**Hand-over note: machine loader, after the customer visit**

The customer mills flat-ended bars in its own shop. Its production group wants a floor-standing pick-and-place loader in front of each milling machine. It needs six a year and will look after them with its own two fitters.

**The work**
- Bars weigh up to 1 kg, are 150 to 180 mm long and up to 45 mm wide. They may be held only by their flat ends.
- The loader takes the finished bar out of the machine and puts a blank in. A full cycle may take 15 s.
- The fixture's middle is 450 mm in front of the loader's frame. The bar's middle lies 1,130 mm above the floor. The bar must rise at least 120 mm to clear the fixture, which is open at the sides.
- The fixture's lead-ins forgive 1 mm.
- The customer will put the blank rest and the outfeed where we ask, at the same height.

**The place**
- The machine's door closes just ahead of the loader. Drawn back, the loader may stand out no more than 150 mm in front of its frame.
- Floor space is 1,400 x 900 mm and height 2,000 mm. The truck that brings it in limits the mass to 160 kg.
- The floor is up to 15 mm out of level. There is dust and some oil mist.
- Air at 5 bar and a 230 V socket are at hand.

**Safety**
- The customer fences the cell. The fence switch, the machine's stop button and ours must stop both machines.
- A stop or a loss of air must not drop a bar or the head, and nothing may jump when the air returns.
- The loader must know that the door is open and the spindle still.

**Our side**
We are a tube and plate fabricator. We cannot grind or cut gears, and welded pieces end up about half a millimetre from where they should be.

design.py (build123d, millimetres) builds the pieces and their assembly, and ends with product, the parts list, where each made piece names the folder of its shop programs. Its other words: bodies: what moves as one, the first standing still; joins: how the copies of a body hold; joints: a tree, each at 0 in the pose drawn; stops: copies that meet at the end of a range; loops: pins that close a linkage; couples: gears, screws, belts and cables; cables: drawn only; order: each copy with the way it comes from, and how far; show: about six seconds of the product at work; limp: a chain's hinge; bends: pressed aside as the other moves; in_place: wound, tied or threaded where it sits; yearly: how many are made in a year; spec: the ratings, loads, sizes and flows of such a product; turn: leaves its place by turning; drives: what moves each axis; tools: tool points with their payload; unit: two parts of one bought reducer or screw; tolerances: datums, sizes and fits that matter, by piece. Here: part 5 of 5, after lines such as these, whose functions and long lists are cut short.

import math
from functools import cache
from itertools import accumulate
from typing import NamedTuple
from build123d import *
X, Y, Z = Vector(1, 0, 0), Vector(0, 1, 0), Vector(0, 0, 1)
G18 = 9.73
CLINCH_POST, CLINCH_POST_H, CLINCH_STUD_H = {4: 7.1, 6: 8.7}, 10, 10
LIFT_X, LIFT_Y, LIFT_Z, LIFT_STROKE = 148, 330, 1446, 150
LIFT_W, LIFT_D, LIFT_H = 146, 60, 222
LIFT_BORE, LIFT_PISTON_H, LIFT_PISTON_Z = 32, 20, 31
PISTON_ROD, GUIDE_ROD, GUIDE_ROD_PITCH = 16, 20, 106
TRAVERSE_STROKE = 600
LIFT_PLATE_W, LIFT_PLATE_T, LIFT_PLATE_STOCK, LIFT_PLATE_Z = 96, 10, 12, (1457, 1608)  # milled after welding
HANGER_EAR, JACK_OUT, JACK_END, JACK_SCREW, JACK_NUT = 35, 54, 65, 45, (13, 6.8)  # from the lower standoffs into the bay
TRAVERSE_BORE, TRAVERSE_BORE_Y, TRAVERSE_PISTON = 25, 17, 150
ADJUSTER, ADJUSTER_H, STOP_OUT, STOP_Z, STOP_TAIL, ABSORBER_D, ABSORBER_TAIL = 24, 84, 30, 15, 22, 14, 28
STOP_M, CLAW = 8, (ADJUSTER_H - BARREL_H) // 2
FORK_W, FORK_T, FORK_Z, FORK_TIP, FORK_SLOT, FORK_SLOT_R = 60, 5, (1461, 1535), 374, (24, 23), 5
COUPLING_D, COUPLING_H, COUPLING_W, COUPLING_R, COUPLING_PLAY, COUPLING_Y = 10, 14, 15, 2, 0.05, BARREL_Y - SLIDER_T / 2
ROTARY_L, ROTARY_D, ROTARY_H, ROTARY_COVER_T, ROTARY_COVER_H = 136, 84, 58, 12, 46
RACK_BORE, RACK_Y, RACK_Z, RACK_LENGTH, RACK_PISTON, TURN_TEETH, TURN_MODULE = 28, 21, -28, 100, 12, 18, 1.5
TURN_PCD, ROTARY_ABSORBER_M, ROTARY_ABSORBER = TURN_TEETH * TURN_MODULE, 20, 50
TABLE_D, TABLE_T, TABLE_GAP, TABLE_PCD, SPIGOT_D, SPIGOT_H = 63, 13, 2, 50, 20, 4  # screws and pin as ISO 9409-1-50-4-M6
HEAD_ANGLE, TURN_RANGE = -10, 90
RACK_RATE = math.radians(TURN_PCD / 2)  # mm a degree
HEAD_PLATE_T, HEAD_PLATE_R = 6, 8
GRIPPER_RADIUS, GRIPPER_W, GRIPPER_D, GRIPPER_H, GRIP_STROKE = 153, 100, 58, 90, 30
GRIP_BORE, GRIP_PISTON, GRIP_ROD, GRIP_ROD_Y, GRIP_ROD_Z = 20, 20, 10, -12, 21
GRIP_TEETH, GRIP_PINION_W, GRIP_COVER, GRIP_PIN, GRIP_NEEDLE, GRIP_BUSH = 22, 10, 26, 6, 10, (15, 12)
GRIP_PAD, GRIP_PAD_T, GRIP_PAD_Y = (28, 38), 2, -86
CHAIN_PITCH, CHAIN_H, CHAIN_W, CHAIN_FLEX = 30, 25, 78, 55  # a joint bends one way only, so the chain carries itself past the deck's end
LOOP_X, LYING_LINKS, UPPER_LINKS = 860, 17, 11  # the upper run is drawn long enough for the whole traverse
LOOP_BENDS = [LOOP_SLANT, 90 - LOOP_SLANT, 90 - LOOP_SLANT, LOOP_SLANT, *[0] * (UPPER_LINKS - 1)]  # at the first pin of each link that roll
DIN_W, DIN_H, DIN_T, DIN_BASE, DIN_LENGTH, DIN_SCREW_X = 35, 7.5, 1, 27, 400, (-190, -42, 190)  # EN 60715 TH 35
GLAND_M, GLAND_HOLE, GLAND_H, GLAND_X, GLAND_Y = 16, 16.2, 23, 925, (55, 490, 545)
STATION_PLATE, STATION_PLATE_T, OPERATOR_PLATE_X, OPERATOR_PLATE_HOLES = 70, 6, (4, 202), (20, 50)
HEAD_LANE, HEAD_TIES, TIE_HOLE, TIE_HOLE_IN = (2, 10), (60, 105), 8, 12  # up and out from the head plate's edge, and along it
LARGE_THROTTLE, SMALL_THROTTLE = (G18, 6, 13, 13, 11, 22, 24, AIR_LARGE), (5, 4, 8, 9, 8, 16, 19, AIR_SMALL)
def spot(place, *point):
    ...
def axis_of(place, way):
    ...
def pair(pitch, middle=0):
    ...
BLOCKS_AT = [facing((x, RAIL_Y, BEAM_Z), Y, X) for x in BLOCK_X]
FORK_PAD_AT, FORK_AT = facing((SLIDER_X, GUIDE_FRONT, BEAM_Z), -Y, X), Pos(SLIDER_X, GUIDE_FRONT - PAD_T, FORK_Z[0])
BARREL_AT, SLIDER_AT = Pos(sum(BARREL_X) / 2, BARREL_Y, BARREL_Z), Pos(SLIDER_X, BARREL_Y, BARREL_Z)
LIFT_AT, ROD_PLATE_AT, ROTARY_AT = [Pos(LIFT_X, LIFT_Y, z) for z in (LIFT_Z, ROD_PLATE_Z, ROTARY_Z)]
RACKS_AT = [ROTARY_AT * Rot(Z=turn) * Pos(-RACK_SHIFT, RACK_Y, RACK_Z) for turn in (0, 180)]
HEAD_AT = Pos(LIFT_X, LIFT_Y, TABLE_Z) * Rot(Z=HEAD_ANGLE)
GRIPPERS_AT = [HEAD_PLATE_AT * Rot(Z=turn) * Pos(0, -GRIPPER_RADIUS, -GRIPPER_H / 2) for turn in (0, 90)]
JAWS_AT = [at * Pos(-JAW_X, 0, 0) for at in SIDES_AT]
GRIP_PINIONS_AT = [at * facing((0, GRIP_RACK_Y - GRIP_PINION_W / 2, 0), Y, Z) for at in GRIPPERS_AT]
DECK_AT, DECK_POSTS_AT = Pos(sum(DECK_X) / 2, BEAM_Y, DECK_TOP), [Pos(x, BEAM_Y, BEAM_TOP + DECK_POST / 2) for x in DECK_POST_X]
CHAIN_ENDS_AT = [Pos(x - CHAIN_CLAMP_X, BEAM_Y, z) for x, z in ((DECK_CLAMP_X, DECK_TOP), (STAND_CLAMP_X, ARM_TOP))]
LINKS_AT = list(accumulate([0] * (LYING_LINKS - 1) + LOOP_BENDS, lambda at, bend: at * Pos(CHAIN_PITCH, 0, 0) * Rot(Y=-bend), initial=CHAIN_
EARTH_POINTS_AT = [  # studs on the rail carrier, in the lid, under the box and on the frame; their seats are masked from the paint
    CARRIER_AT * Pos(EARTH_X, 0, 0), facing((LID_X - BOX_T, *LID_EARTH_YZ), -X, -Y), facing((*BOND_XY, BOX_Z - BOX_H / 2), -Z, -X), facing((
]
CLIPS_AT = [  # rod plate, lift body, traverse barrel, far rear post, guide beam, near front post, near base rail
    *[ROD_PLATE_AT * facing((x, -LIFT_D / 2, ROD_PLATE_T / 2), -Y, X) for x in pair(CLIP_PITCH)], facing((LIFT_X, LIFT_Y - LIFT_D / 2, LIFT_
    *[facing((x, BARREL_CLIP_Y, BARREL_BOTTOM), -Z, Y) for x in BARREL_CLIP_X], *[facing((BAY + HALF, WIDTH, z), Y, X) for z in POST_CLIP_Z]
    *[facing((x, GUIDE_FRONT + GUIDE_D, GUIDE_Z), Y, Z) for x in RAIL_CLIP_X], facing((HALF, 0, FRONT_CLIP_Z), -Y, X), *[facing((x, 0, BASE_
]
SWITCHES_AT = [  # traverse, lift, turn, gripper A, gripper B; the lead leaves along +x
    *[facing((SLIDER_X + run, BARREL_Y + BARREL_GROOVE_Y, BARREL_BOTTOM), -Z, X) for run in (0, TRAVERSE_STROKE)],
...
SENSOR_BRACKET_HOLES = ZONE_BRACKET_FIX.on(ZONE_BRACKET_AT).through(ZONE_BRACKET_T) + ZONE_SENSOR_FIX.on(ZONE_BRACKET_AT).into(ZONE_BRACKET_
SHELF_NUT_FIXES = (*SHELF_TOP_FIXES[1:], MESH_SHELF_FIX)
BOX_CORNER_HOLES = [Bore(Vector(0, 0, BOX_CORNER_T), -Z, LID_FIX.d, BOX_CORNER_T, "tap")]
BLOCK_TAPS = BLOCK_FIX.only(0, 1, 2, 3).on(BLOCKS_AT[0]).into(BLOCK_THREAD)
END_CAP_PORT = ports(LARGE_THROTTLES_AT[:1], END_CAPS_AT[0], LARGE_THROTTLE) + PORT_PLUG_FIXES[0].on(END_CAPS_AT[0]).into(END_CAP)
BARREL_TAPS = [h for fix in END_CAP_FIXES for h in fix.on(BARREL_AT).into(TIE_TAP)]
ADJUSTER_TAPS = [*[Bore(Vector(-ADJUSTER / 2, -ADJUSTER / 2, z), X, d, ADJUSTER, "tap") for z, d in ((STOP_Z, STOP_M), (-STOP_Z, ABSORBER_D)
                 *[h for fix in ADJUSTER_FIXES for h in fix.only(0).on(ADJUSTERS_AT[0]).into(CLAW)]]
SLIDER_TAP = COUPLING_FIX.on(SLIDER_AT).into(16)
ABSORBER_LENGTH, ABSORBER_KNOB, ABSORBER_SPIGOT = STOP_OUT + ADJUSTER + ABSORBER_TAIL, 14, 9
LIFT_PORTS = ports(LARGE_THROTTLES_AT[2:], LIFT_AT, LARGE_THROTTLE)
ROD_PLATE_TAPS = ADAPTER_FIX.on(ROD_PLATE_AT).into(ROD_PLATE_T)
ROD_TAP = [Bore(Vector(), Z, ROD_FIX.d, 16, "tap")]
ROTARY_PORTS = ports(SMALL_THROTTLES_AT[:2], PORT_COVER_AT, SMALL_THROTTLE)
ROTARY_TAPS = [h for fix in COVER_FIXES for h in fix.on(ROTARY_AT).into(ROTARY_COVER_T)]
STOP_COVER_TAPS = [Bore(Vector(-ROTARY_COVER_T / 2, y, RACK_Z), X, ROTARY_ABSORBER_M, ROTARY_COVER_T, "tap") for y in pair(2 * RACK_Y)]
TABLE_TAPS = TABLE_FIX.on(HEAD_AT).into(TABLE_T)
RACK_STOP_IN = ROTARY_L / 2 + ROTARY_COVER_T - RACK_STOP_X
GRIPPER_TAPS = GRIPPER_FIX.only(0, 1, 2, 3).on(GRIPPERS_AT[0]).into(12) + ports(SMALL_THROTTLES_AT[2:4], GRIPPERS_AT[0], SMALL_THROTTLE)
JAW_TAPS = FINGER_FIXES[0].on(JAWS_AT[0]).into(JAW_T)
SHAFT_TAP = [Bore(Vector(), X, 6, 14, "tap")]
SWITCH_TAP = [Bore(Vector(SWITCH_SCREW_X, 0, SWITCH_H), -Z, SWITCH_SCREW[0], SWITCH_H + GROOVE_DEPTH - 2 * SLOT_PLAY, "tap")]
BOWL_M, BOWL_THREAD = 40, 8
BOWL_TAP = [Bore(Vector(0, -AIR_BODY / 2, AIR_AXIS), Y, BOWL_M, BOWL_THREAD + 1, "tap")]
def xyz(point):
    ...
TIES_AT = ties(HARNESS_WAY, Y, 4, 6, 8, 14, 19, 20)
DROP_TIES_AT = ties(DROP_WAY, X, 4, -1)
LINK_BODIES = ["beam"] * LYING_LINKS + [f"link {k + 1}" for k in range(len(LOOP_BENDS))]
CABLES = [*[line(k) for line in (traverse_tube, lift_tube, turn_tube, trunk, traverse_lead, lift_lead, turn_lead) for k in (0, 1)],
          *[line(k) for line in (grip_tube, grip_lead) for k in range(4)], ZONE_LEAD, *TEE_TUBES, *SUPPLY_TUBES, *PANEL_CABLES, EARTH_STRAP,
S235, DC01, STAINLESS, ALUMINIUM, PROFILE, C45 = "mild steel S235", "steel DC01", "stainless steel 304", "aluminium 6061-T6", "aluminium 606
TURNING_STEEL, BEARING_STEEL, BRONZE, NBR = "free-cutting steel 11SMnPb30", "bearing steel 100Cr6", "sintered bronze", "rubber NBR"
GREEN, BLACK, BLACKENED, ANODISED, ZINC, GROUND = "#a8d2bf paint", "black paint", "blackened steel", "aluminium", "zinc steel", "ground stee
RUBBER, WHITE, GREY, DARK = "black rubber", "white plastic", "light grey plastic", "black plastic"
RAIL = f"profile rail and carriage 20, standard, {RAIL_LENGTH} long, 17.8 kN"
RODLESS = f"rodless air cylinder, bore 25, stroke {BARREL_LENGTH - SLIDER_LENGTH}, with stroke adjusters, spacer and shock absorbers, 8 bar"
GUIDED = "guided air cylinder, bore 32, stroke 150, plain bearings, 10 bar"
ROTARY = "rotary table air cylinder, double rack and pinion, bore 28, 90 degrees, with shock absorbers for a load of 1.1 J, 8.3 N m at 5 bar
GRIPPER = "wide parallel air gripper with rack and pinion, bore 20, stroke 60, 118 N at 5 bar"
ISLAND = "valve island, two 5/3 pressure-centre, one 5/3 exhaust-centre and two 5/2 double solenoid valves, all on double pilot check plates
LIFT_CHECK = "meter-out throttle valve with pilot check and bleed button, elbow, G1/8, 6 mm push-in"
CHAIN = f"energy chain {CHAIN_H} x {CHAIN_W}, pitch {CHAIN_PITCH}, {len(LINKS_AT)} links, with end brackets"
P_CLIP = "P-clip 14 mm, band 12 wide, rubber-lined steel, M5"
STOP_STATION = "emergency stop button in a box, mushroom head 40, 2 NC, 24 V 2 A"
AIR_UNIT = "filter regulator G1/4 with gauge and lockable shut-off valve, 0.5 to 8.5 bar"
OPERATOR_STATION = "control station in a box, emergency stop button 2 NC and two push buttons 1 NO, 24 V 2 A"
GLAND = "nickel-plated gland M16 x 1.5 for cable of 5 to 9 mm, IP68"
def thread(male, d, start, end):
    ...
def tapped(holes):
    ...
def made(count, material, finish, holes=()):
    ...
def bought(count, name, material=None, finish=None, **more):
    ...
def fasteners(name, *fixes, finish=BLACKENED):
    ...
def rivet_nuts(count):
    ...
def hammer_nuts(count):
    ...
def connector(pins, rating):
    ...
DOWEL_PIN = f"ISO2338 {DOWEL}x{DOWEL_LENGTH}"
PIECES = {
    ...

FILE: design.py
    "Jack screw": fasteners(f"ISO4017 M8x{JACK_SCREW}", JACK_FIX),
    "Jack nut": fasteners("ISO4032 M8", JACK_FIX),
    "Hanger washer": fasteners("ISO7089 M8", HANGER_FIX, EAR_FIX),
    "Hanger screw": fasteners("ISO4762 M8x30", HANGER_FIX, EAR_FIX),
    "Rail block": bought(2, RAIL, BEARING_STEEL, GROUND, grams=300, threads=tapped(BLOCK_TAPS)),
    "Block sleeve": made(len(BLOCK_FIX.points), S235, BLACKENED),
    "Block screw": fasteners("ISO4762 M5x65", BLOCK_FIX),
    "Coupling fork": made(1, S235, BLACKENED),
    "Fork screw": fasteners("ISO4762 M6x12", FORK_FIX),
    "Coupling bush": made(1, C45, BLACKENED),
    "Coupling block": made(1, C45, BLACKENED),
    "Coupling washer": fasteners("ISO7089 M6", COUPLING_FIX),
    "Coupling screw": fasteners("ISO4762 M6x30", COUPLING_FIX),

    "Sliding beam": made(1, S235, GREEN, SLIDING_BEAM_HOLES),
    "Beam cap": made(2, S235, GREEN),
    "Rail pad": made(1, S235, GREEN, RAIL_PAD_HOLES),
    "Lift plate": made(1, S235, GREEN, LIFT_PLATE_HOLES),
    "Cylinder foot": made(2, S235, GREEN),
    "Sensor pad": made(1, S235, GREEN, SENSOR_PAD_HOLES),
    "Deck post": made(len(DECK_POSTS_AT), S235, GREEN),
    "Profile rail": bought(1, RAIL, BEARING_STEEL, GROUND, grams=2470),
    "Rail screw": fasteners("ISO4762 M5x16", RAIL_FIX),
    "Traverse barrel": bought(1, RODLESS, PROFILE, ANODISED, threads=tapped(BARREL_TAPS)),
    "End cap screw": fasteners("ISO4762 M4x30", *END_CAP_FIXES),
    "Port plug": fasteners("ISO4026 M5x6", *PORT_PLUG_FIXES),
    "Traverse end cap": bought(2, RODLESS, ALUMINIUM, ANODISED, threads=tapped(END_CAP_PORT)),
    "Sealing band": bought(2, RODLESS, "stainless spring steel 301", "stainless steel", flexible=True),
    "Traverse slider": bought(1, RODLESS, ALUMINIUM, ANODISED, threads=tapped(SLIDER_TAP)),
    "Traverse seal": bought(2, RODLESS, NBR, RUBBER),
    "Stroke adjuster": bought(2, RODLESS, ALUMINIUM, ANODISED, threads=tapped(ADJUSTER_TAPS)),
    "Adjuster spacer": bought(1, RODLESS, ALUMINIUM, ANODISED, threads=tapped(ADJUSTER_TAPS[2:])),
    "Adjuster screw": fasteners(f"ISO4026 M5x{CLAW}", *ADJUSTER_FIXES),
    "Stop bolt": bought(2, RODLESS, C45, "nickel", threads=[thread(True, STOP_M, Z * STOP_OUT, Z * (STOP_OUT + ADJUSTER + STOP_TAIL))]),
    "Shock absorber": bought(2, RODLESS, C45, BLACKENED, threads=[thread(True, ABSORBER_D, Z * STOP_OUT, Z * ABSORBER_LENGTH)]),
    "Absorber cap": bought(2, RODLESS, "TPU", "#178f96 plastic"),
    "Barrel screw": fasteners("ISO4017 M5x10", BARREL_FIX),
    "Barrel nut": hammer_nuts(len(BARREL_FIX.points)),

    "Lift body": bought(1, GUIDED, PROFILE, ANODISED, threads=tapped(LIFT_PORTS)),
    "Guide bush": bought(4, GUIDED, BRONZE, "bronze"),
    "Rod cover": bought(1, GUIDED, ALUMINIUM, ANODISED),
    "Rod seal": bought(1, GUIDED, NBR, RUBBER),
    "Head cover": bought(1, GUIDED, ALUMINIUM, ANODISED),
    "Cover circlip": bought(2, GUIDED, "spring steel", BLACKENED),
    "Lift bumper": bought(2, GUIDED, "TPU", RUBBER),
    "Lift piston": bought(1, GUIDED, ALUMINIUM, ANODISED),
    "Lift seal": bought(1, GUIDED, NBR, RUBBER),
    "Piston magnet": bought(1, GUIDED, "PA6", DARK, grams=7),  # ferrite bonded in nylon
    "Piston rod": bought(1, GUIDED, C45, "chrome", threads=tapped(ROD_TAP)),
    "Guide rod": bought(2, GUIDED, C45, "chrome", threads=tapped(ROD_TAP)),
    "Rod plate": bought(1, GUIDED, S235, BLACKENED, threads=tapped(ROD_PLATE_TAPS)),
    "Rod screw": fasteners("ISO4762 M8x20", ROD_FIX),
    "Lift screw": fasteners("ISO4762 M8x60", LIFT_FIX),
    "Lift dowel": fasteners(DOWEL_PIN, LIFT_PINS),

    "Rotary adapter": made(1, ALUMINIUM, ANODISED, ROTARY_ADAPTER_HOLES + ADAPTER_END_TAP),
    "Adapter screw": fasteners("ISO4762 M8x16", ADAPTER_FIX),
    "Adapter dowel": fasteners(DOWEL_PIN, ADAPTER_PINS, ROTARY_PINS),
    "Rotary body": bought(1, ROTARY, PROFILE, ANODISED, threads=tapped(ROTARY_TAPS)),
    "Rotary port cover": bought(1, ROTARY, ALUMINIUM, ANODISED, threads=tapped(ROTARY_PORTS)),
    "Rotary stop cover": bought(1, ROTARY, ALUMINIUM, ANODISED, threads=tapped(STOP_COVER_TAPS)),
    "Cover screw": fasteners("ISO4762 M4x16", *COVER_FIXES, finish=ZINC),
    "Rotary absorber": bought(2, ROTARY, C45, "nickel", threads=[thread(True, ROTARY_ABSORBER_M, Z * 2, Z * RACK_STOP_IN)]),
    "Rotary rack": bought(2, ROTARY, STAINLESS, GROUND),
    "Rack seal": bought(4, ROTARY, NBR, RUBBER),
    "Bearing outer ring": bought(2, ROTARY, BEARING_STEEL, GROUND),
    "Bearing inner ring": bought(2, ROTARY, BEARING_STEEL, GROUND),
    "Rotary table": bought(1, ROTARY, C45, "nickel", threads=tapped(TABLE_TAPS)),
    "Table circlip": bought(1, ROTARY, "spring steel", BLACKENED),
    "Rotary screw": fasteners("ISO4762 M8x60", ROTARY_FIX),

    "Head plate": made(1, S235, GREEN, HEAD_PLATE_HOLES),
    "Table screw": fasteners("ISO4762 M6x16", TABLE_FIX),
    "Head dowel": fasteners(DOWEL_PIN, TABLE_PIN, GRIPPER_PINS),
    "Gripper body": bought(2, GRIPPER, PROFILE, ANODISED, threads=tapped(GRIPPER_TAPS)),
    "Gripper cap": bought(8, GRIPPER, ALUMINIUM, ANODISED),
    "Gripper bush": bought(8, GRIPPER, BRONZE, "bronze"),
    "Gear cover": bought(2, GRIPPER, C45, "nickel"),
    "Needle bearing": bought(2, GRIPPER, BEARING_STEEL, GROUND),
    "Gripper pinion": bought(2, GRIPPER, C45, BLACKENED),
    "Gripper jaw": bought(4, GRIPPER, ALUMINIUM, ANODISED, threads=tapped(JAW_TAPS)),
    "Gripper piston": bought(4, GRIPPER, STAINLESS, "chrome", threads=tapped(SHAFT_TAP)),
    "Gripper seal": bought(4, GRIPPER, NBR, RUBBER),
    "Gripper rack": bought(4, GRIPPER, STAINLESS, GROUND, threads=tapped(SHAFT_TAP)),
    "Jaw screw": fasteners("ISO4762 M6x25", *JAW_FIXES, finish=ZINC),
    "Gripper screw": fasteners("ISO4762 M6x16", GRIPPER_FIX),
    "Finger": made(4, C45, BLACKENED, FINGER_BORES),
    "Finger pad": made(4, NBR, RUBBER),
    "Finger screw": fasteners("ISO4762 M6x16", *FINGER_FIXES, finish=ZINC),
    "Finger dowel": fasteners(DOWEL_PIN, *FINGER_PINS),

    "Cylinder throttle": bought(3, "meter-out throttle valve, elbow, G1/8, 6 mm push-in", "brass C360", "nickel", grams=20, threads=[thread(True, G18, Vector(), Z * -LARGE_THROTTLE[1])]),
    "Release collar": bought(1, "meter-out throttle valve, elbow, G1/8, 6 mm push-in", "acetal (POM)", "#b0342c plastic"),
    "Lift check": bought(1, LIFT_CHECK, "brass C360", "nickel", grams=36, threads=[thread(True, G18, Vector(), Z * -LARGE_THROTTLE[1])]),
    "Check collar": bought(1, LIFT_CHECK, "acetal (POM)", "#b0342c plastic"),
    "Pilot tee": bought(1, "push-in reducing tee, 6 mm with a branch of 4 mm", "PBT-GF30", DARK),
    "Head throttle": bought(6, "meter-out throttle valve, elbow, M5, 4 mm push-in", "brass C360", "nickel", grams=7, threads=[thread(True, SMALL_THROTTLE[0], Vector(), Z * -SMALL_THROTTLE[1])]),
    "Cylinder switch": bought(len(SWITCHES_AT), "magnetic cylinder sensor in its groove clip, two-wire, 24 V 40 mA", "PBT-GF30", WHITE, grams=8, threads=tapped(SWITCH_TAP)),
    "Switch screw": bought(len(SWITCHES_AT), "ISO4026 M3x8", finish=ZINC),
    "Sensor box": bought(2, "sensor distribution box, 8 x M8, 24 V 2 A", "PBT-GF30", DARK, grams=110),
    "Sensor box screw": fasteners("ISO4762 M4x25", SENSOR_BOX_FIX),
    "Cable clip": bought(len(CLIPS_AT), "self-adhesive cable clip 20 x 15", "PA6", WHITE),
    "Cable tie": bought(len(TIES_AT), "nylon tie wrap 3.6 x 100", "PA6", WHITE, flexible=True),
    "Drop tie": bought(len(DROP_TIES_AT), "nylon tie wrap 3.6 x 80", "PA6", WHITE, flexible=True),
    "Drop nut": hammer_nuts(1),
    "Drop post": made(2, S235, BLACKENED),
    "Drop clip": bought(2, P_CLIP, ZINC, ZINC, grams=6.3),
    "Clip liner": bought(2, P_CLIP, NBR, RUBBER, grams=1.5),
    "Drop screw": fasteners("ISO4762 M5x55", DROP_FIX),
    "Head tie": bought(len(HEAD_TIES), "nylon tie wrap 3.6 x 120", "PA6", WHITE, flexible=True),
    "Lug tie": bought(1, "nylon tie wrap 3.6 x 140", "PA6", WHITE, flexible=True),
    "Saddle tie": bought(1, "nylon tie wrap 3.6 x 120", "PA6", WHITE, flexible=True),

    "Hose deck": made(1, S235, GREEN),
    "Deck rivet nut": rivet_nuts(len(DECK_FIX.points)),
    "Deck nut": fasteners("CLINCH M4", DECK_NUT_FIX),
    "Deck screw": fasteners("ISO7380 M5x16", DECK_FIX),
    "Chain bracket": bought(2, CHAIN, DC01, ZINC),
    "Inner link": bought(len(LINKS_AT[::2]), CHAIN, "PA6-GF30", DARK),
    "Outer link": bought(len(LINKS_AT[1::2]), CHAIN, "PA6-GF30", DARK),
    "Hose clamp": made(2, "acetal (POM)", DARK),
    "Clamp screw": fasteners("ISO4762 M4x20", CLAMP_FIX),
    "Hose stand": made(1, S235, GREEN, HOSE_STAND_HOLES),
    "Stand spacer": made(len(STAND_FIX.points), TURNING_STEEL, BLACKENED),
    "Stand screw": fasteners("ISO4762 M5x25", STAND_FIX),
    "Hose arm": made(1, S235, GREEN, HOSE_ARM_HOLES),
    "Arm screw": fasteners("ISO4762 M5x10", ARM_FIX),
    "Flange screw": fasteners("ISO7380 M4x6", FLANGE_FIX),
    "Sensor bracket": made(1, STAINLESS, "stainless steel", SENSOR_BRACKET_HOLES),
    "Sensor bracket screw": fasteners("ISO7380 M4x8", ZONE_BRACKET_FIX),
    "Zone sensor": bought(1, "inductive proximity sensor 40 x 40, 20 mm range, 24 V 15 mA", "PBT-GF30", DARK, grams=90),
    "Zone sensor screw": fasteners("ISO4762 M4x40", ZONE_SENSOR_FIX),

    "Shelf": made(1, S235, GREEN),
    "Shelf plate nut": fasteners("CLINCH M4", SHELF_PLATE_FIX),
    "Shelf nut": fasteners("CLINCH M5", *SHELF_NUT_FIXES),
    "Shelf hanger": made(1, S235, GREEN),
    "Harness lug": made(1, S235, GREEN),
    "Shelf screw": fasteners("ISO4762 M5x16", SHELF_FIX),
    "Shelf plate": made(1, S235, BLACKENED),
    "Shelf plate screw": fasteners("ISO7380 M4x8", SHELF_PLATE_FIX),
    "Eared bracket": made(1, STAINLESS, "stainless steel"),
    "Corner bracket": made(1, STAINLESS, "stainless steel"),
    "Bracket screw": fasteners("ISO4762 M5x10", REST_FIX),

    "Guard screw": fasteners("ISO4762 M5x16", GUARD_FIX),
    "Guard bar": made(2, S235, GREEN),
    "Guard upright": made(2, S235, GREEN),
    "Guard tab": made(2, S235, GREEN),
    "Side mesh": made(1, DC01, BLACK),  # sprayed black after its frame, with the green masked off; one coat is listed

    "Tab screw": fasteners("ISO4762 M5x16", TAB_FIX),
    "Rear mesh": made(1, DC01, BLACK),
    "Mesh top screw": fasteners("ISO7380 M5x16", MESH_TOP_FIX),
    "Mesh screw": fasteners("ISO7380 M5x8", MESH_SHELF_FIX, MESH_NEAR_FIX, MESH_FAR_FIX),
    "Mesh nut": fasteners("CLINCH M5", MESH_NEAR_FIX, MESH_FAR_FIX),
    "Far panel": made(1, DC01, GREEN),
    "Far panel screw": fasteners("ISO7380 M5x16", FAR_PANEL_FIX),
    "Stop station base": bought(1, STOP_STATION, "PC", GREY, grams=71),
    "Stop station lid": bought(1, STOP_STATION, "PC", "yellow plastic", grams=40),
    "Stop button": bought(1, STOP_STATION, "PA6", "red plastic"),
    "Operator plate": made(1, S235, GREEN, OPERATOR_PLATE_HOLES),
    "Operator plate screw": fasteners("ISO4762 M5x20", OPERATOR_PLATE_FIX),
    "Operator base": bought(1, OPERATOR_STATION, "PC", GREY, grams=150),
    "Operator lid": bought(1, OPERATOR_STATION, "PC", "yellow plastic", grams=70),
    "Operator stop button": bought(1, OPERATOR_STATION, "PA6", "red plastic"),
    "Button barrel": bought(2, OPERATOR_STATION, "PA6", DARK, grams=12),
    "Reset button": bought(1, OPERATOR_STATION, "PC", "blue plastic", grams=2.5),
    "Start button": bought(1, OPERATOR_STATION, "PC", "green plastic", grams=2.5),
    "Station screw": fasteners("ISO7380 M4x8", STATION_FIX, OPERATOR_FIX),

    "Valve panel": made(1, DC01, GREEN),
    "Panel standoff": fasteners(f"STANDOFF M4x{CLINCH_POST_H}", *PANEL_POST_FIXES),
    "Regulator standoff": fasteners(f"STANDOFF M6x{CLINCH_POST_H}", AIR_UNIT_FIX),
    "Harness saddle": made(1, S235, GREEN),
    "Saddle screw": fasteners("ISO7380 M4x8", SADDLE_FIX),
    "Panel screw": fasteners("ISO7380 M5x16", PANEL_FIX),
    "Valve manifold": bought(1, ISLAND, PROFILE, ANODISED, grams=900),
    "Check plate": bought(5, ISLAND, PROFILE, ANODISED, grams=90),
    "Solenoid valve": bought(5, ISLAND, "aluminium A380", "light grey paint", grams=70),
    "Valve coil": bought(10, ISLAND, "PBT-GF30", DARK, grams=30),
    "Dump valve": bought(1, "two-channel 3/2 solenoid dump valve with spool monitors and soft start, 8 mm push-in, 24 V 4 W", "aluminium A380", "light grey paint", grams=480),
    "Pressure switch": bought(1, "pressure sensor 1 to 10 bar, 8 mm push-in, 24 V 30 mA", "PBT-GF30", GREY, grams=80),
    "Valve screw": fasteners("ISO7380 M4x35", MANIFOLD_FIX, DUMP_FIX, PRESSURE_FIX),
    "Filter regulator": bought(1, AIR_UNIT, "aluminium A380", "light grey paint", grams=560, threads=tapped(BOWL_TAP)),
    "Filter bowl": bought(1, AIR_UNIT, "PC", "clear", threads=[thread(True, BOWL_M, Vector(), Z * -BOWL_THREAD)]),
    "Regulator screw": fasteners("ISO4762 M6x12", AIR_UNIT_FIX),
    "Terminal unit": bought(1, "terminal block unit, 40 poles, 24 V 2 A", "PA6", DARK, grams=210),
    "Terminal screw": fasteners("ISO7380 M4x12", TERMINAL_FIX),
    "Wiring duct": bought(1, "slotted wiring duct 40 x 40, 290 long", "PVC", GREY),
    "Duct screw": fasteners("ISO7380 M4x8", DUCT_FIX),

    "Control box": made(1, DC01, GREEN),
    "Box side": made(2, DC01, GREEN),
    "Rail carrier": made(1, DC01, GREEN),
    "Box screw": fasteners("ISO7380 M5x16", BOX_FIX),
    "Box corner": made(4, S235, GREEN, BOX_CORNER_HOLES),
    "Carrier nut": fasteners("CLINCH M4", DIN_FIX),
    "Earth stud": fasteners(f"STUD M5x{CLINCH_STUD_H}", CARRIER_STUD, LID_STUD, BOX_STUD),
    "Earth nut": fasteners("ISO4032 M5", CARRIER_STUD, LID_STUD, BOX_STUD, FRAME_STUD),
    "DIN rail": bought(1, f"DIN rail TH 35 x 7.5, {DIN_LENGTH} long", DC01, ZINC),
    "DIN rail screw": fasteners("ISO7380 M4x6", DIN_FIX),
    "Earth tag": bought(len(EARTH_POINTS_AT), "earth tag, two blades, M5", "brass C260", "brass"),
    "Earth washer": bought(len(EARTH_POINTS_AT), "toothed lock washer for M5, DIN 6797 A", "spring steel", ZINC),
    "Circuit breaker": bought(1, "circuit breaker, two poles, 230 V 6 A, curve C, DIN clip", "PA6", GREY, grams=240),
    "Earth terminal": bought(1, "earth terminal block, six ways, 2.5 mm2, DIN clip", "PA6", "green plastic", grams=45),
    "Power supply": bought(1, "power supply 230 V to 24 V 2.5 A 60 W, DIN clip", "PC", "dark grey plastic", grams=330),
    "Link terminal": bought(1, "feed-through terminal block, five ways, 2.5 mm2, 24 V 6 A, DIN clip", "PA6", GREY, grams=40),
    "Safety relay": bought(1, "safety relay, two channels, monitored reset, 24 V 4 W, six contacts 6 A, DIN clip", "PA6", "yellow plastic", grams=450),
    "Controller": bought(1, "PLC, 24 inputs, 16 transistor outputs 0.5 A, 24 V 6 W, DIN clip", "PC", GREY, grams=450),
    "Cable gland": bought(len(GLANDS_AT), GLAND, "brass C360", "nickel", grams=28, threads=[thread(True, GLAND_M, Vector(), Z * -8)]),
    "Guard socket": connector(4, "250 V, 4 A"),
    "Stop link socket": connector(8, "30 V, 2 A"),
    "Signal socket": connector(12, "30 V, 1.5 A"),
    "Gland nut": bought(len(SOCKETS_AT + GLANDS_AT), "lock nut M16 x 1.5, brass", "brass C360", "nickel", threads=[thread(False, GLAND_M, Vector(), Z * 5)]),
    "Mains plug": bought(1, "earthed mains plug, 230 V 10 A", "PVC", DARK, grams=45),
    "Box lid": made(1, DC01, GREEN),
    "Lid gasket": made(1, "foam", RUBBER),  # closed-cell EPDM
    "Lid screw": fasteners("ISO7380 M4x6", LID_FIX),
}


def every(*names):
    """All copies of these pieces; a name with a number is that one copy."""
    return [copy for name in names for copy in ([f"{name}-{k + 1}" for k in range(PIECES[name][0])] if name in PIECES else [name])]


def share(k, of, *names):
    """The copies that belong to the kth of several like units."""
    return [copy for name in names for copy in every(name)[k * PIECES[name][0] // of:(k + 1) * PIECES[name][0] // of]]


def joined(how, host, *names):
    return [[copy, *every(host), how] for copy in every(*names)]


def paired(how, first, second):
    return [[a, b, how] for a, b in zip(every(*first), every(*second))]


def put(way, travel, *names):
    return {"put": every(*names), "from": xyz(way), "travel": travel}


def drive_in(fix, travel, *names):
    return put(-fix.way, travel, *names)


def from_each_side(fixes, travel, name):
    return [drive_in(fix, travel, *share(k, len(fixes), name)) for k, fix in enumerate(fixes)]


def group(name, first, *steps):
    return {"group": name, "steps": [{"put": every(*first)}, *steps]}


def joint(name, kind, on, moves, at, axis, span=None):
    return {"name": name, "type": kind, "on": on, "moves": moves, "at": xyz(at.position), "axis": xyz(axis), **({"range": list(span)} if span else {})}


POSTS = ("Near front post", "Near rear post", "Far rear post", "Far front post")
TRAVERSE_CASE = ("Traverse barrel", "Traverse end cap", "Sealing band", "Stroke adjuster", "Adjuster spacer", "Stop bolt", "Shock absorber", "Absorber cap")
LIFT_CASE = ("Lift body", "Guide bush", "Rod cover", "Rod seal", "Head cover", "Cover circlip", "Lift bumper")
LIFT_RODS = ("Lift piston", "Lift seal", "Piston magnet", "Piston rod", "Guide rod", "Rod plate")
ROTARY_CASE = ("Rotary body", "Rotary port cover", "Rotary stop cover", "Rotary absorber", "Bearing outer ring")
GRIPPER_CASE = ("Gripper body", "Gripper cap", "Gripper bush", "Gear cover", "Needle bearing")
JAW = ("Gripper jaw", "Gripper piston", "Gripper seal", "Gripper rack")
HANDS = ("A", "B")
CLIPS = every("Cable clip")
SWITCHES = [share(k, 5, "Cylinder switch") for k in range(5)]
SWITCH_SCREWS = [share(k, 5, "Switch screw") for k in range(5)]
THROTTLES = [every("Cylinder throttle")[:2], every("Cylinder throttle-3", "Release collar", "Lift check", "Check collar"), *[share(k, 3, "Head throttle") for k in range(3)]]
DROP_HOLDERS = [share(k, 2, "Drop post", "Drop clip", "Clip liner", "Drop screw") for k in range(2)]
LINKS = [f"{('Inner', 'Outer')[k % 2]} link-{k // 2 + 1}" for k in range(len(LINKS_AT))]
ROLLING = LINK_BODIES[LYING_LINKS:]
TRAVERSE_SPEED = 300  # mm/s
TURN_SPAN = (-TURN_RANGE - HEAD_ANGLE, -HEAD_ANGLE)
GRIP_RATE = math.radians(GRIP_TEETH / 2)  # mm a degree
AIR = 0.5  # N/mm2


def thrust(bore, piston_rod=0):
    return round(AIR * math.pi / 4 * (bore ** 2 - piston_rod ** 2))


def air_drive(name, case, output, force, speed):
    return {"joint": name, "by": every(case, output), "rated": force, "peak": force, "speed": speed}


def air_way(throttle_at, size, chamber):
    return {"of": "air", "bar": 10 * AIR, "in": xyz(spot(throttle_at, size[5] - 2, 0, size[4])), "out": xyz(chamber), "bore": size[7] / 5}


def pinned(holes, seat):
    """Reamed holes that locate a unit, held to a close position from the face that it sits on."""
    centres = [xyz(h.at + h.along * h.depth / 2) for h in holes if h.kind == "ream"]
    return {"general": "ISO 2768-mK", "datums": [list(seat), *centres[:2]], "features": [{"at": centre, "size": "H7", "position": 0.08} for centre in centres]}


def flanked(width, y, z, seat):
    """Two milled flats that pass the traverse's thrust."""
    return {"general": "ISO 2768-mK", "datums": [list(seat)], "features": [{"at": xyz((x, y, z)), "place": COUPLING_PLAY / 4} for x in pair(width)]}


def gripper_steps(k):
    steps = []
    for side in (2 * k, 2 * k + 1):
        fix, finger = JAW_FIXES[side], f"finger {side + 1}"
        steps += [drive_in(fix, 40, *share(side, 4, "Jaw screw")), group(finger, share(side, 4, "Finger"), put(fix.way, 20, *share(side, 4, "Finger dowel", "Finger pad"))),
                  drive_in(fix, 40, f"@{finger}"), drive_in(fix, 40, *share(side, 4, "Finger screw"))]
    return [*steps, put(axis_of(GRIPPERS_AT[k], -Y), 20, *THROTTLES[3 + k]), put(axis_of(GRIPPERS_AT[k], X), GRIPPER_W, *SWITCHES[3 + k]), put(-Z, 20, *SWITCH_SCREWS[3 + k])]


def earth_steps(k):
    return [put(axis_of(EARTH_POINTS_AT[k], Z), 160, f"{name}-{k + 1}") for name in ("Earth washer", "Earth tag", "Earth nut")]


def turned_in(fix, name):
    return [{**drive_in(fix, 20, copy), "turn": {"at": xyz(at), "axis": xyz(-fix.way), "angle": 90}} for copy, at in zip(every(name), fix.points)]


def traverse(out):
    """The beam's run out or back. The chain's bend rolls on by a link for each two pitches of travel; two of its joints follow the others."""
    step, count = 2 * CHAIN_PITCH, TRAVERSE_STROKE // (2 * CHAIN_PITCH)
    moves = []
    for k in range(1, count + 1) if out else range(count - 1, -1, -1):
        following = (k, k + 2) if out else (k + 1, k + 3)
        bends = {link: now - drawn for i, (link, now, drawn) in enumerate(zip(ROLLING, [0] * k + LOOP_BENDS, LOOP_BENDS)) if i not in following}
        moves.append({"move": {"traverse": k * step, **bends}, "seconds": step / TRAVERSE_SPEED, "steady": True})
    return moves


product = {
    "name": "Framed pneumatic pick-and-place loader",
    "yearly": 6,
    "pieces": {name: {**({} if "bought" in piece else {"folder": name.lower().replace(" ", "_")}), **{key: value for key, value in piece.items() if value}} for name, (_, piece) in PIECES.items()},
    "bodies": {
        "frame": every(*POSTS),
        "beam": every("Sliding beam", "Beam cap", "Rail pad", "Lift plate", "Cylinder foot", "Sensor pad", "Deck post", "Profile rail", "Rail screw", *TRAVERSE_CASE, "End cap screw", "Port plug", "Adjuster screw", "Barrel screw",
                      "Barrel nut", *CLIPS[2:6], "Drop nut", *DROP_HOLDERS[0], *LIFT_CASE, "Lift screw", "Lift dowel",
                      *THROTTLES[0], *THROTTLES[1], "Pilot tee", *SWITCHES[0], *SWITCHES[1], *SWITCH_SCREWS[0], *SWITCH_SCREWS[1], *share(0, 2, "Sensor box", "Sensor box screw"),
                      "Hose deck", "Deck rivet nut", "Deck nut", "Deck screw", *share(0, 2, "Chain bracket", "Hose clamp", "Clamp screw"), *LINKS[:LYING_LINKS]),
        **{body: [link] for body, link in zip(ROLLING, LINKS[LYING_LINKS:])},
        "carriage": every(*LIFT_RODS, "Rod screw", *CLIPS[:2], *DROP_HOLDERS[1], "Drop tie", "Cover screw", "Rotary adapter", "Adapter screw", "Adapter dowel", *ROTARY_CASE, "Rotary screw",
                          *THROTTLES[2], *SWITCHES[2], *SWITCH_SCREWS[2]),
        **{f"turn rack {k + 1}": share(k, 2, "Rotary rack", "Rack seal") for k in (0, 1)},
        "head": every("Rotary table", "Table circlip", "Bearing inner ring", "Head plate", "Table screw", "Head dowel", *GRIPPER_CASE, "Gripper screw", "Head tie",
                      *THROTTLES[3], *THROTTLES[4], *SWITCHES[3], *SWITCHES[4], *SWITCH_SCREWS[3], *SWITCH_SCREWS[4], *share(1, 2, "Sensor box", "Sensor box screw")),
        **{f"pinion {hand}": share(k, 2, "Gripper pinion") for k, hand in enumerate(HANDS)},
        **{f"jaw {HANDS[k // 2]}{k % 2 + 1}": share(k, 4, *JAW, "Jaw screw", "Finger", "Finger pad", "Finger screw", "Finger dowel") for k in range(4)},
    },
    "joins": [  # MAG fillet welds; the side mesh is tacked, the rail carrier spot welded, the box's sides TIG welded tight, and the bond stud set with a stud gun
        *paired("weld", ["Foot plate"], POSTS),
        *joined("weld", "Near top rail", "Near front post", "Near rear post", "Front top rail", "Rear top rail"),
        *joined("weld", "Far top rail", "Far front post", "Far rear post", "Front top rail", "Rear top rail"),
        *joined("weld", "Near front post", "Front top rail", "Front rail", "Cross rail-1", "Base rail-1", "Station plate"),
        *joined("weld", "Far front post", "Front top rail", "Front rail", "Cross rail-1", "Base rail-2", *share(0, 2, "Standoff")),
        *joined("weld", "Near rear post", "Shelf rail", "Cross rail-2", "Base rail-1"),
        *joined("weld", "Far rear post", "Shelf rail", "Cross rail-2", "Base rail-2", *share(1, 2, "Standoff"), "Bond stud"),
        *paired("weld", ["Jack block"], every("Standoff")[::2]),
        *paired("weld", ["Standoff plate"], every("Standoff")[1::2]),
        *joined("weld", "Guide beam", "Hanger", "Block pad", "Fork pad"),
        *joined("weld", "Sliding beam", "Beam cap", "Rail pad", "Lift plate", "Cylinder foot", "Sensor pad", "Deck post"),
        *joined("weld", "Shelf", "Shelf hanger", "Harness lug"),
        *[join for bar in every("Guard bar") for join in joined("weld", bar, "Guard upright", "Side mesh")],
        *paired("weld", ["Guard tab"], every("Guard bar")[::-1]),
        *joined("weld", "Control box", "Box side", "Rail carrier", "Box corner"),
        *[join for k, side in enumerate(every("Box side")) for join in joined("weld", side, *share(k, 2, "Box corner"))],
        *paired("crimp", ["Frame rivet nut"], [host for host, _ in FRAME_NUT_SEATS]),  # set from outside, after painting
        *[join for k, host in enumerate(every("Deck post")) for join in joined("crimp", host, *share(k, 3, "Deck rivet nut"))],
        *paired("press", ["Earth stud"], ["Rail carrier", "Box lid", "Control box"]),
        *joined("press", "Rail carrier", "Carrier nut"),
        *joined("press", "Shelf", "Shelf nut", "Shelf plate nut"),
        *joined("press", "Hose deck", "Deck nut"),
        *joined("press", "Guard upright-2", *share(0, 2, "Mesh nut")),
        *joined("press", "Far panel", *share(1, 2, "Mesh nut")),
        *joined("press", "Valve panel", "Panel standoff", "Regulator standoff"),
        *joined("press", "Lift plate", "Lift dowel"),
        *joined("press", "Rotary adapter", "Adapter dowel"),
        *joined("press", "Head plate", "Head dowel"),
        *[join for k, finger in enumerate(every("Finger")) for join in joined("press", finger, *share(k, 4, "Finger dowel"))],
        *paired("glue", ["Finger pad"], ["Finger"]),
        *joined("glue", "Rod plate", *CLIPS[:2]),
        *joined("glue", "Lift body", CLIPS[2]),
        *joined("glue", "Traverse barrel", *CLIPS[3:6]),
        *joined("glue", "Far rear post", *CLIPS[6:8]),
        *joined("glue", "Guide beam", *CLIPS[8:10]),
        *joined("glue", "Near front post", CLIPS[10]),
        *joined("glue", "Base rail-1", *CLIPS[11:]),
        *joined("glue", "Box lid", "Lid gasket"),
        *joined("tie", "Harness lug", "Lug tie"),
        *joined("tie", "Harness saddle", "Saddle tie"),
        *joined("tie", "Head plate", "Head tie"),
        *paired("press", ["Absorber cap"], ["Shock absorber"]),
        *paired("glue", ["Lift bumper"], ["Rod cover", "Head cover"]),  # as sold, each sits in a recess of its cover
        *joined("press", "Lift body", "Guide bush", "Rod cover", "Head cover"),  # the covers slide in on O-rings, and the circlips hold them
        *joined("press", "Piston rod", "Lift piston"),  # the rod's end is swaged over the piston
        *joined("press", "Rotary body", "Bearing outer ring"),
        *joined("press", "Rotary table", "Bearing inner ring"),
        *[join for k, body in enumerate(every("Gripper body")) for join in joined("press", body, *share(k, 2, "Gripper cap", "Gripper bush", "Gear cover"))],  # circlips back the caps
        *[join for host, switches in zip(every("Traverse barrel", "Lift body", "Rotary body", "Gripper body"), SWITCHES) for join in joined("clamp", host, *switches)],  # its set screw jams each sensor's foot under the groove's lips
        *joined("clamp", "DIN rail", "Circuit breaker", "Earth terminal", "Power supply", "Link terminal", "Safety relay", "Controller"),
    ],
    "joints": [  # the levellers' balls, the buttons and the absorbers' plungers move too, inside their units
        joint("traverse", "slide", "frame", "beam", BLOCKS_AT[0], -X, (0, TRAVERSE_STROKE)),
        joint("lift", "slide", "beam", "carriage", LIFT_AT, Z, (0, LIFT_STROKE)),
        joint("turn", "hinge", "carriage", "head", HEAD_AT, Z, TURN_SPAN),
        *[joint(f"turn rack {k + 1}", "slide", "carriage", f"turn rack {k + 1}", at, axis_of(at, -X), [angle * RACK_RATE for angle in TURN_SPAN]) for k, at in enumerate(RACKS_AT)],
        *[joint(f"pinion {hand}", "hinge", "head", f"pinion {hand}", at, axis_of(at, Z)) for hand, at in zip(HANDS, GRIP_PINIONS_AT)],
        *[joint(f"{('grip', 'counter jaw')[k % 2]} {HANDS[k // 2]}", "slide", "head", f"jaw {HANDS[k // 2]}{k % 2 + 1}", at * Pos(0, GRIP_ROD_Y, -GRIP_ROD_Z), axis_of(at, X), (0, GRIP_STROKE)) for k, at in enumerate(JAWS_AT)],
        *[{**joint(link, "hinge", before, link, at, -Y, (-bend, CHAIN_FLEX - bend)), "limp": True} for link, before, at, bend in zip(ROLLING, ["beam", *ROLLING], LINKS_AT[LYING_LINKS:], LOOP_BENDS)],
    ],
    "loops": [{"between": [ROLLING[-1], "frame"], "at": xyz(spot(CHAIN_ENDS_AT[1], 0, 0, CHAIN_H / 2)), "axis": xyz(Y)}],
    "stops": [
        {"joint": "traverse", "at": 0, "between": ["Stop bolt-1", "Traverse slider-1"]},
        {"joint": "traverse", "at": TRAVERSE_STROKE, "between": ["Stop bolt-2", "Traverse slider-1"]},
        {"joint": "lift", "at": 0, "between": ["Lift piston-1", "Lift bumper-1"]},
        {"joint": "lift", "at": LIFT_STROKE, "between": ["Lift piston-1", "Lift bumper-2"]},
        *[{"joint": f"turn rack {k + 1}", "at": angle * RACK_RATE, "between": [f"Rotary rack-{k + 1}", f"Rotary absorber-{k + 1}"]} for k, angle in enumerate(TURN_SPAN)],
    ],
    "couples": [
        *[{"follows": f"turn rack {k}", "drive": "turn", "ratio": RACK_RATE, "between": [f"Rotary rack-{k}", "Rotary table-1"], "unit": True} for k in (1, 2)],
        *[{"follows": f"pinion {hand}", "drive": f"grip {hand}", "ratio": 1 / GRIP_RATE, "between": [f"Gripper pinion-{k + 1}", f"Gripper rack-{2 * k + 1}"], "unit": True} for k, hand in enumerate(HANDS)],
        *[{"follows": f"counter jaw {hand}", "drive": f"pinion {hand}", "ratio": GRIP_RATE, "between": [f"Gripper rack-{2 * k + 2}", f"Gripper pinion-{k + 1}"], "unit": True} for k, hand in enumerate(HANDS)],
    ],
    "bends": [[copy, "Traverse slider-1"] for copy in every("Sealing band")],  # each band's hump travels with the slider
    "drives": [
        air_drive("traverse", "Traverse slider", "Traverse barrel", thrust(TRAVERSE_BORE), TRAVERSE_SPEED),
        air_drive("lift", "Lift body", "Lift piston", thrust(LIFT_BORE, PISTON_ROD), 200),
        air_drive("turn", "Rotary body", "Rotary table", round(thrust(RACK_BORE) * TURN_PCD / 1000, 1), 90),
        *[air_drive(f"grip {hand}", f"Gripper body-{k + 1}", f"Gripper piston-{2 * k + 1}", thrust(GRIP_BORE, GRIP_ROD), 80) for k, hand in enumerate(HANDS)],
    ],
    "tools": [{"on": copy, "at": xyz(spot(at, 0, GRIP_PAD_Y, 0)), "payload_kg": 1} for copy, at in zip(every("Gripper body"), GRIPPERS_AT)],
    # Mains, 230 V 0.6 A: plug, gland, two-pole breaker C6, power supply. The cord's earth ends on the earth terminal, which feeds the power supply, its 0 V,
    # a stud on the rail carrier and one in the lid; a strap of 4 mm2 from a third stud earths the frame at its welded stud.
    # 24 V 2.5 A from the power supply, which limits its own current: PLC 0.25 A, safety relay 0.17 A, twelve sensors 0.45 A, hand-over signals 0.1 A.
    # Switched 24 V from the safety relay, 6 A contacts: one feeds the PLC's outputs (0.5 A each) for ten valve coils of 0.04 A, two feed a coil each of the dump valve, 0.08 A.
    # Both channels of the relay run through the two stop buttons, the guard socket (door switch or light curtain) and the stop link socket (the served machine's button);
    # two more contacts go out by that socket and stop the machine. When a channel opens, the coils drop and the dump valve vents the island; the 5/3 valves of
    # traverse, lift and turn spring to their centres, and pilot checks lock all five drives, so nothing moves on when the air returns.
    # Traverse and turn have the pressure-centre valves: the soft start fills both their sides alike, so the first stroke has air to meter out wherever it starts.
    # The lift has a second check on its lower port, against a burst tube. For service the head is lowered, and each check is bled by its button;
    # a lowered head is driven down once before it rises, which fills the room over the piston.
    # The reset button closes the relay only through the dump valve's two spool monitors; the PLC takes the start button, and waits for pressure behind the dump valve.
    # Signal socket, to PLC inputs: door open, spindle stopped, fixture open, fixture clamped; from its outputs: loader clear, clamp, unclamp, cycle start.
    # A multicore joins the PLC to the terminal unit; from there one cable each reaches the valve island, dump valve, pressure sensor and zone sensor,
    # and two trunks the sensor boxes: on the beam for the traverse, lift and turn sensors, on the head for those of the grippers.
    # Air, 5 bar: each valve feeds its drive through two tubes and meter-out throttles, 6 mm for traverse and lift, 4 mm for the turn and the grippers.
    "cables": CABLES,
    "order": [  # the cylinders and grippers come with their own screws fitted, and the hose clamps are only tightened once the lines are laid
        {"put": every(*POSTS)},
        put(-Z, 20, "Foot plate"),
        put(-X, 60, "Front rail", "Cross rail", "Shelf rail"),
        put(-Y, 60, "Base rail"),
        put(Z, 60, "Near top rail", "Far top rail"),
        put(Z, 60, "Front top rail", "Rear top rail"),
        put(-Y, 20, "Standoff"),
        put(-Y, 20, "Standoff plate", "Jack block", "Station plate"),
        put(X, 20, "Bond stud"),
        *[put(way, 20, *[copy for copy, (_, at) in zip(every("Frame rivet nut"), FRAME_NUT_SEATS) if axis_of(at, Z).dot(way) > 0.5]) for way in (X, Y, -X, -Y)],
        *[step for k in range(4) for step in (group(f"leveller {k + 1}", share(k, 4, "Leveller stud", "Leveller base", "Leveller pad"), put(Z, 90, *share(k, 4, "Leveller nut"))), put(-Z, 70, f"@leveller {k + 1}"))],
        *[step for k in range(2) for step in (group(f"jack {k + 1}", share(k, 2, "Jack screw"), put(Z, 50, *share(k, 2, "Jack nut"))), drive_in(JACK_FIX, 50, f"@jack {k + 1}"))],

        group("shelf", ["Shelf"], put(-Z, 60, "Shelf hanger", "Harness lug"), put(-Z, 20, *every("Shelf nut")[:-3], "Shelf plate nut"), put(-X, 20, *every("Shelf nut")[-3:]),
              put(Z, 20, "Shelf plate"), put(Z, 20, "Shelf plate screw"), put(Z, 20, "Eared bracket", "Corner bracket"), put(Z, 20, "Bracket screw")),
        put(-X, 1200, "@shelf"),
        drive_in(SHELF_FIX, 20, "Shelf screw"),

        group("guide", ["Guide beam"], put(-Y, 20, "Hanger", "Block pad", "Fork pad"), put(-Y, 20, "Coupling fork"), drive_in(FORK_FIX, 20, "Fork screw")),
        put(-Y, 300, "@guide"),
        *from_each_side((HANGER_FIX, EAR_FIX), 30, "Hanger washer"),
        *from_each_side((HANGER_FIX, EAR_FIX), 40, "Hanger screw"),
        group("rodless cylinder", [*TRAVERSE_CASE, "Traverse slider", "Traverse seal"], *from_each_side(END_CAP_FIXES, 40, "End cap screw"), *from_each_side(ADJUSTER_FIXES, 20, "Adjuster screw"),
              *from_each_side(PORT_PLUG_FIXES, 20, "Port plug"), *[put(Z, 40, f"Coupling {name}") for name in ("bush", "block", "washer", "screw")], *turned_in(BARREL_FIX, "Barrel nut"),
              *[{"put": [copy], "path": [[BARREL_AT.position.X - at.position.X, 0, 0], [0, 0, -20]]} for copy, at in zip(SWITCHES[0], SWITCHES_AT)], put(-Z, 20, *SWITCH_SCREWS[0])),
        group("beam", ["Sliding beam"], put(-X, 20, "Beam cap-1"), put(X, 20, "Beam cap-2"), put(Y, 20, "Rail pad"), put(-Y, 20, "Lift plate"), put(-Z, 20, "Cylinder foot"),
              put(Z, 20, "Sensor pad", "Deck post"), put(Z, 20, "Deck rivet nut"), group("deck", ["Hose deck"], put(-Z, 40, "Deck nut")),
              put(Y, 40, "Profile rail"), drive_in(RAIL_FIX, 40, "Rail screw"), put(-X, 500, "Rail block"),
              put(-Z, 40, "@rodless cylinder"), {"put": every("Barrel screw"), "path": [[0, 0, 11], [0, 30, 0]]},
              put(-Z, 20, *THROTTLES[0], *CLIPS[3:6]), drive_in(LIFT_PINS, 20, "Lift dowel"),
              put(Z, 20, "Sensor box-1"), put(Z, 40, *share(0, 2, "Sensor box screw")), put(Z, 40, "@deck"), put(Z, 30, "Deck screw")),
        put(-Y, 250, "@beam"),
        drive_in(BLOCK_FIX, 150, "Block sleeve"),
        drive_in(BLOCK_FIX, 170, "Block screw"),

        group("lift", [*LIFT_CASE, *LIFT_RODS], drive_in(ROD_FIX, 40, "Rod screw"), put(-Y, 30, *THROTTLES[1]), put(Z, LIFT_H, *SWITCHES[1]), put(-Y, 20, *SWITCH_SCREWS[1], *CLIPS[:3]),
              group("adapter", ["Rotary adapter"], put(Z, 20, *share(0, 2, "Adapter dowel")), put(-Z, 20, *share(1, 2, "Adapter dowel"))),
              put(-Z, 20, "@adapter"), drive_in(ADAPTER_FIX, 40, "Adapter screw"),
              put(-Z, 20, *ROTARY_CASE, "Rotary rack", "Rack seal", "Bearing inner ring", "Rotary table", "Table circlip"), *from_each_side(COVER_FIXES, 30, "Cover screw"), drive_in(ROTARY_FIX, 80, "Rotary screw"),
              put(-Z, 30, *THROTTLES[2]), put(-X, ROTARY_L, *SWITCHES[2]), put(-Y, 20, *SWITCH_SCREWS[2]),
              *turned_in(DROP_FIX, "Drop nut"), drive_in(DROP_FIX, 20, "Drop post"), drive_in(DROP_FIX, 20, "Drop clip", "Clip liner"), drive_in(DROP_FIX, 70, "Drop screw")),
        put(-Y, 400, "@lift"),
        drive_in(LIFT_FIX, 80, "Lift screw"),

        *[group(f"gripper {hand}", share(k, 2, *GRIPPER_CASE, "Gripper pinion", *JAW), *gripper_steps(k)) for k, hand in enumerate(HANDS)],
        group("head", ["Head plate"], put(Z, 20, "Head dowel-1"), put(-Z, 20, *every("Head dowel")[1:]), *[put(-Z, 20, f"@gripper {hand}") for hand in HANDS],
              drive_in(GRIPPER_FIX, 30, "Gripper screw"), put(Z, 20, "Sensor box-2"), put(Z, 40, *share(1, 2, "Sensor box screw"))),
        put(-Z, 60, "@head"),
        drive_in(TABLE_FIX, 30, "Table screw"),

        group("stand", ["Hose stand"], put(Y, 20, "Hose arm", "Sensor bracket"), drive_in(ARM_FIX, 20, "Arm screw"), drive_in(ZONE_BRACKET_FIX, 20, "Sensor bracket screw"),
              put(Y, 40, "Zone sensor"), drive_in(ZONE_SENSOR_FIX, 50, "Zone sensor screw"), drive_in(FLANGE_FIX, 20, "Flange screw")),
        put(Z, 20, "Stand spacer"),
        put(-Y, 150, "@stand"),
        drive_in(STAND_FIX, 30, "Stand screw"),
        {"put": every("Chain bracket", *LINKS), "path": [[0, 0, 5], [0, 100, 0]]},
        put(Z, 30, "Hose clamp", "Pilot tee"),
        drive_in(CLAMP_FIX, 40, "Clamp screw"),

        group("valve panel", ["Valve panel"], put(-X, 20, "Panel standoff", "Regulator standoff"), put(X, 100, "Valve manifold", "Check plate", "Solenoid valve", "Valve coil"), put(X, 100, "Filter regulator", "Filter bowl"),
              put(X, 100, "Dump valve", "Pressure switch", "Terminal unit", "Wiring duct", "Harness saddle"), put(X, 100, "Valve screw", "Regulator screw", "Terminal screw", "Duct screw", "Saddle screw")),
        put(X, 400, "@valve panel"),
        drive_in(PANEL_FIX, 20, "Panel screw"),
        group("switchgear", ["DIN rail"], put(Y, DIN_LENGTH, "Circuit breaker", "Earth terminal", "Power supply", "Link terminal", "Safety relay", "Controller")),
        group("carrier", ["Rail carrier"], put(-X, 30, "Carrier nut", "Earth stud-1")),
        group("control box", ["Control box"], put(X, 160, "@carrier"), put(Z, 20, "Earth stud-3"), put(X, 160, "Box side"), put(X, 20, "Box corner"),
              put(Z, 20, *every("Cable gland")[:-1], "Guard socket", "Stop link socket", "Signal socket"), put(-Z, 20, *every("Gland nut")[:-1], every("Cable gland")[-1]), put(Z, 20, every("Gland nut")[-1]),
              put(X, 160, "@switchgear"), put(X, 160, "DIN rail screw"), *earth_steps(0), *earth_steps(2)),
        put(X, 300, "@control box"),
        drive_in(BOX_FIX, 170, "Box screw"),
        *earth_steps(3),
        group("lid", ["Box lid"], put(X, 20, "Earth stud-2"), *earth_steps(1), put(-X, 30, "Lid gasket")),
        put(X, 70, "@lid"),
        drive_in(LID_FIX, 20, "Lid screw"),
        put(X, 50, "Mains plug"),
        {"put": every("Cable tie", "Drop tie", "Head tie", "Lug tie", "Saddle tie"), "in_place": "tied"},

        group("side guard", ["Guard bar"], put(-Y, 40, "Guard upright"), put(-X, 20, *share(0, 2, "Mesh nut")), put(Y, 40, "Side mesh"), put(-Y, 20, "Guard tab")),
        put(-Y, 60, "@side guard"),
        drive_in(TAB_FIX, 20, "Tab screw", "Guard screw"),
        group("far guard", ["Far panel"], put(-X, 20, *share(1, 2, "Mesh nut"))),
        put(Y, 50, "@far guard"),
        drive_in(FAR_PANEL_FIX, 20, "Far panel screw"),
        put(X, 20, "Rear mesh"),
        drive_in(MESH_FIX, 20, "Mesh top screw", "Mesh screw"),
        put(-Y, 20, "Stop station base", *CLIPS[10:]),
        put(Y, 20, "Operator plate"),
        drive_in(OPERATOR_PLATE_FIX, 30, "Operator plate screw"),
        put(Y, 20, "Operator base", *CLIPS[6:10]),
        *from_each_side((STATION_FIX, OPERATOR_FIX), 40, "Station screw"),
        put(-Y, 40, "Stop station lid", "Stop button"),
        put(Y, 40, "Operator lid", "Operator stop button", "Button barrel", "Reset button", "Start button"),
    ],
    "show": [  # takes a blank, swaps it for the finished part in the machine in front, and brings that back
        {"move": {"turn": TURN_SPAN[1], "grip B": GRIP_STROKE}, "seconds": 0.4},
        {"move": {"lift": LIFT_STROKE}, "seconds": 0.8},
        *traverse(out=True),
        {"move": {"lift": 0}, "seconds": 0.8},
        {"move": {"grip A": GRIP_STROKE}, "seconds": 0.4},
        {"move": {"turn": TURN_SPAN[0]}, "seconds": 1.4},  # throttled so that the laden head, 0.33 kg m2, brings about 0.8 J to the absorber
        {"move": {"grip B": 0}, "seconds": 0.4},
        {"move": {"lift": LIFT_STROKE}, "seconds": 0.8},
        *traverse(out=False),
        {"move": {"turn": TURN_SPAN[1]}, "seconds": 1.4},  # to the outfeed, with the other gripper over the blank rest
        {"move": {"lift": 0, "grip A": 0}, "seconds": 0.8},
    ],
    "tolerances": {"Lift plate": pinned(LIFT_PLATE_HOLES, (0, 0, LIFT_PLATE_T)), "Rotary adapter": pinned(ROTARY_ADAPTER_HOLES, (0, 0, 0)), "Finger": pinned(FINGER_BORES, (0, 0, 0)),
                   "Head plate": pinned(HEAD_PLATE_HOLES, (0, -TABLE_PCD / 2, HEAD_PLATE_T)),
                   "Coupling fork": flanked(FORK_SLOT[0], COUPLING_Y - FORK_AT.position.Y, FORK_T / 2, (0, -FORK_W / 2, 0)),
                   "Coupling block": flanked(FORK_SLOT[0] - COUPLING_PLAY, 0, COUPLING_BLOCK_H / 2, (COUPLING_D - 1, 0, 0))},
    "spec": {
        "grams": 130000,
        "volts": 230,
        "watts": 60,
        "flows": [air_way(LARGE_THROTTLES_AT[3], LARGE_THROTTLE, spot(LIFT_AT, 0, 0, LIFT_H / 2)),
                  {**air_way(LARGE_THROTTLES_AT[2], LARGE_THROTTLE, spot(LIFT_AT, 0, (LIFT_BORE + PISTON_ROD) / 4, LIFT_H / 2)), "open": {"lift": LIFT_STROKE}},
                  *[air_way(at, SMALL_THROTTLE, spot(ROTARY_AT, 4 - ROTARY_L / 2, y, RACK_Z)) for at, y in zip(SMALL_THROTTLES_AT, pair(2 * RACK_Y))]],
        "loads": [{"in": copy, "bar": 10 * AIR} for copy in every("Lift body", "Rotary body", "Gripper body")],
    },
}
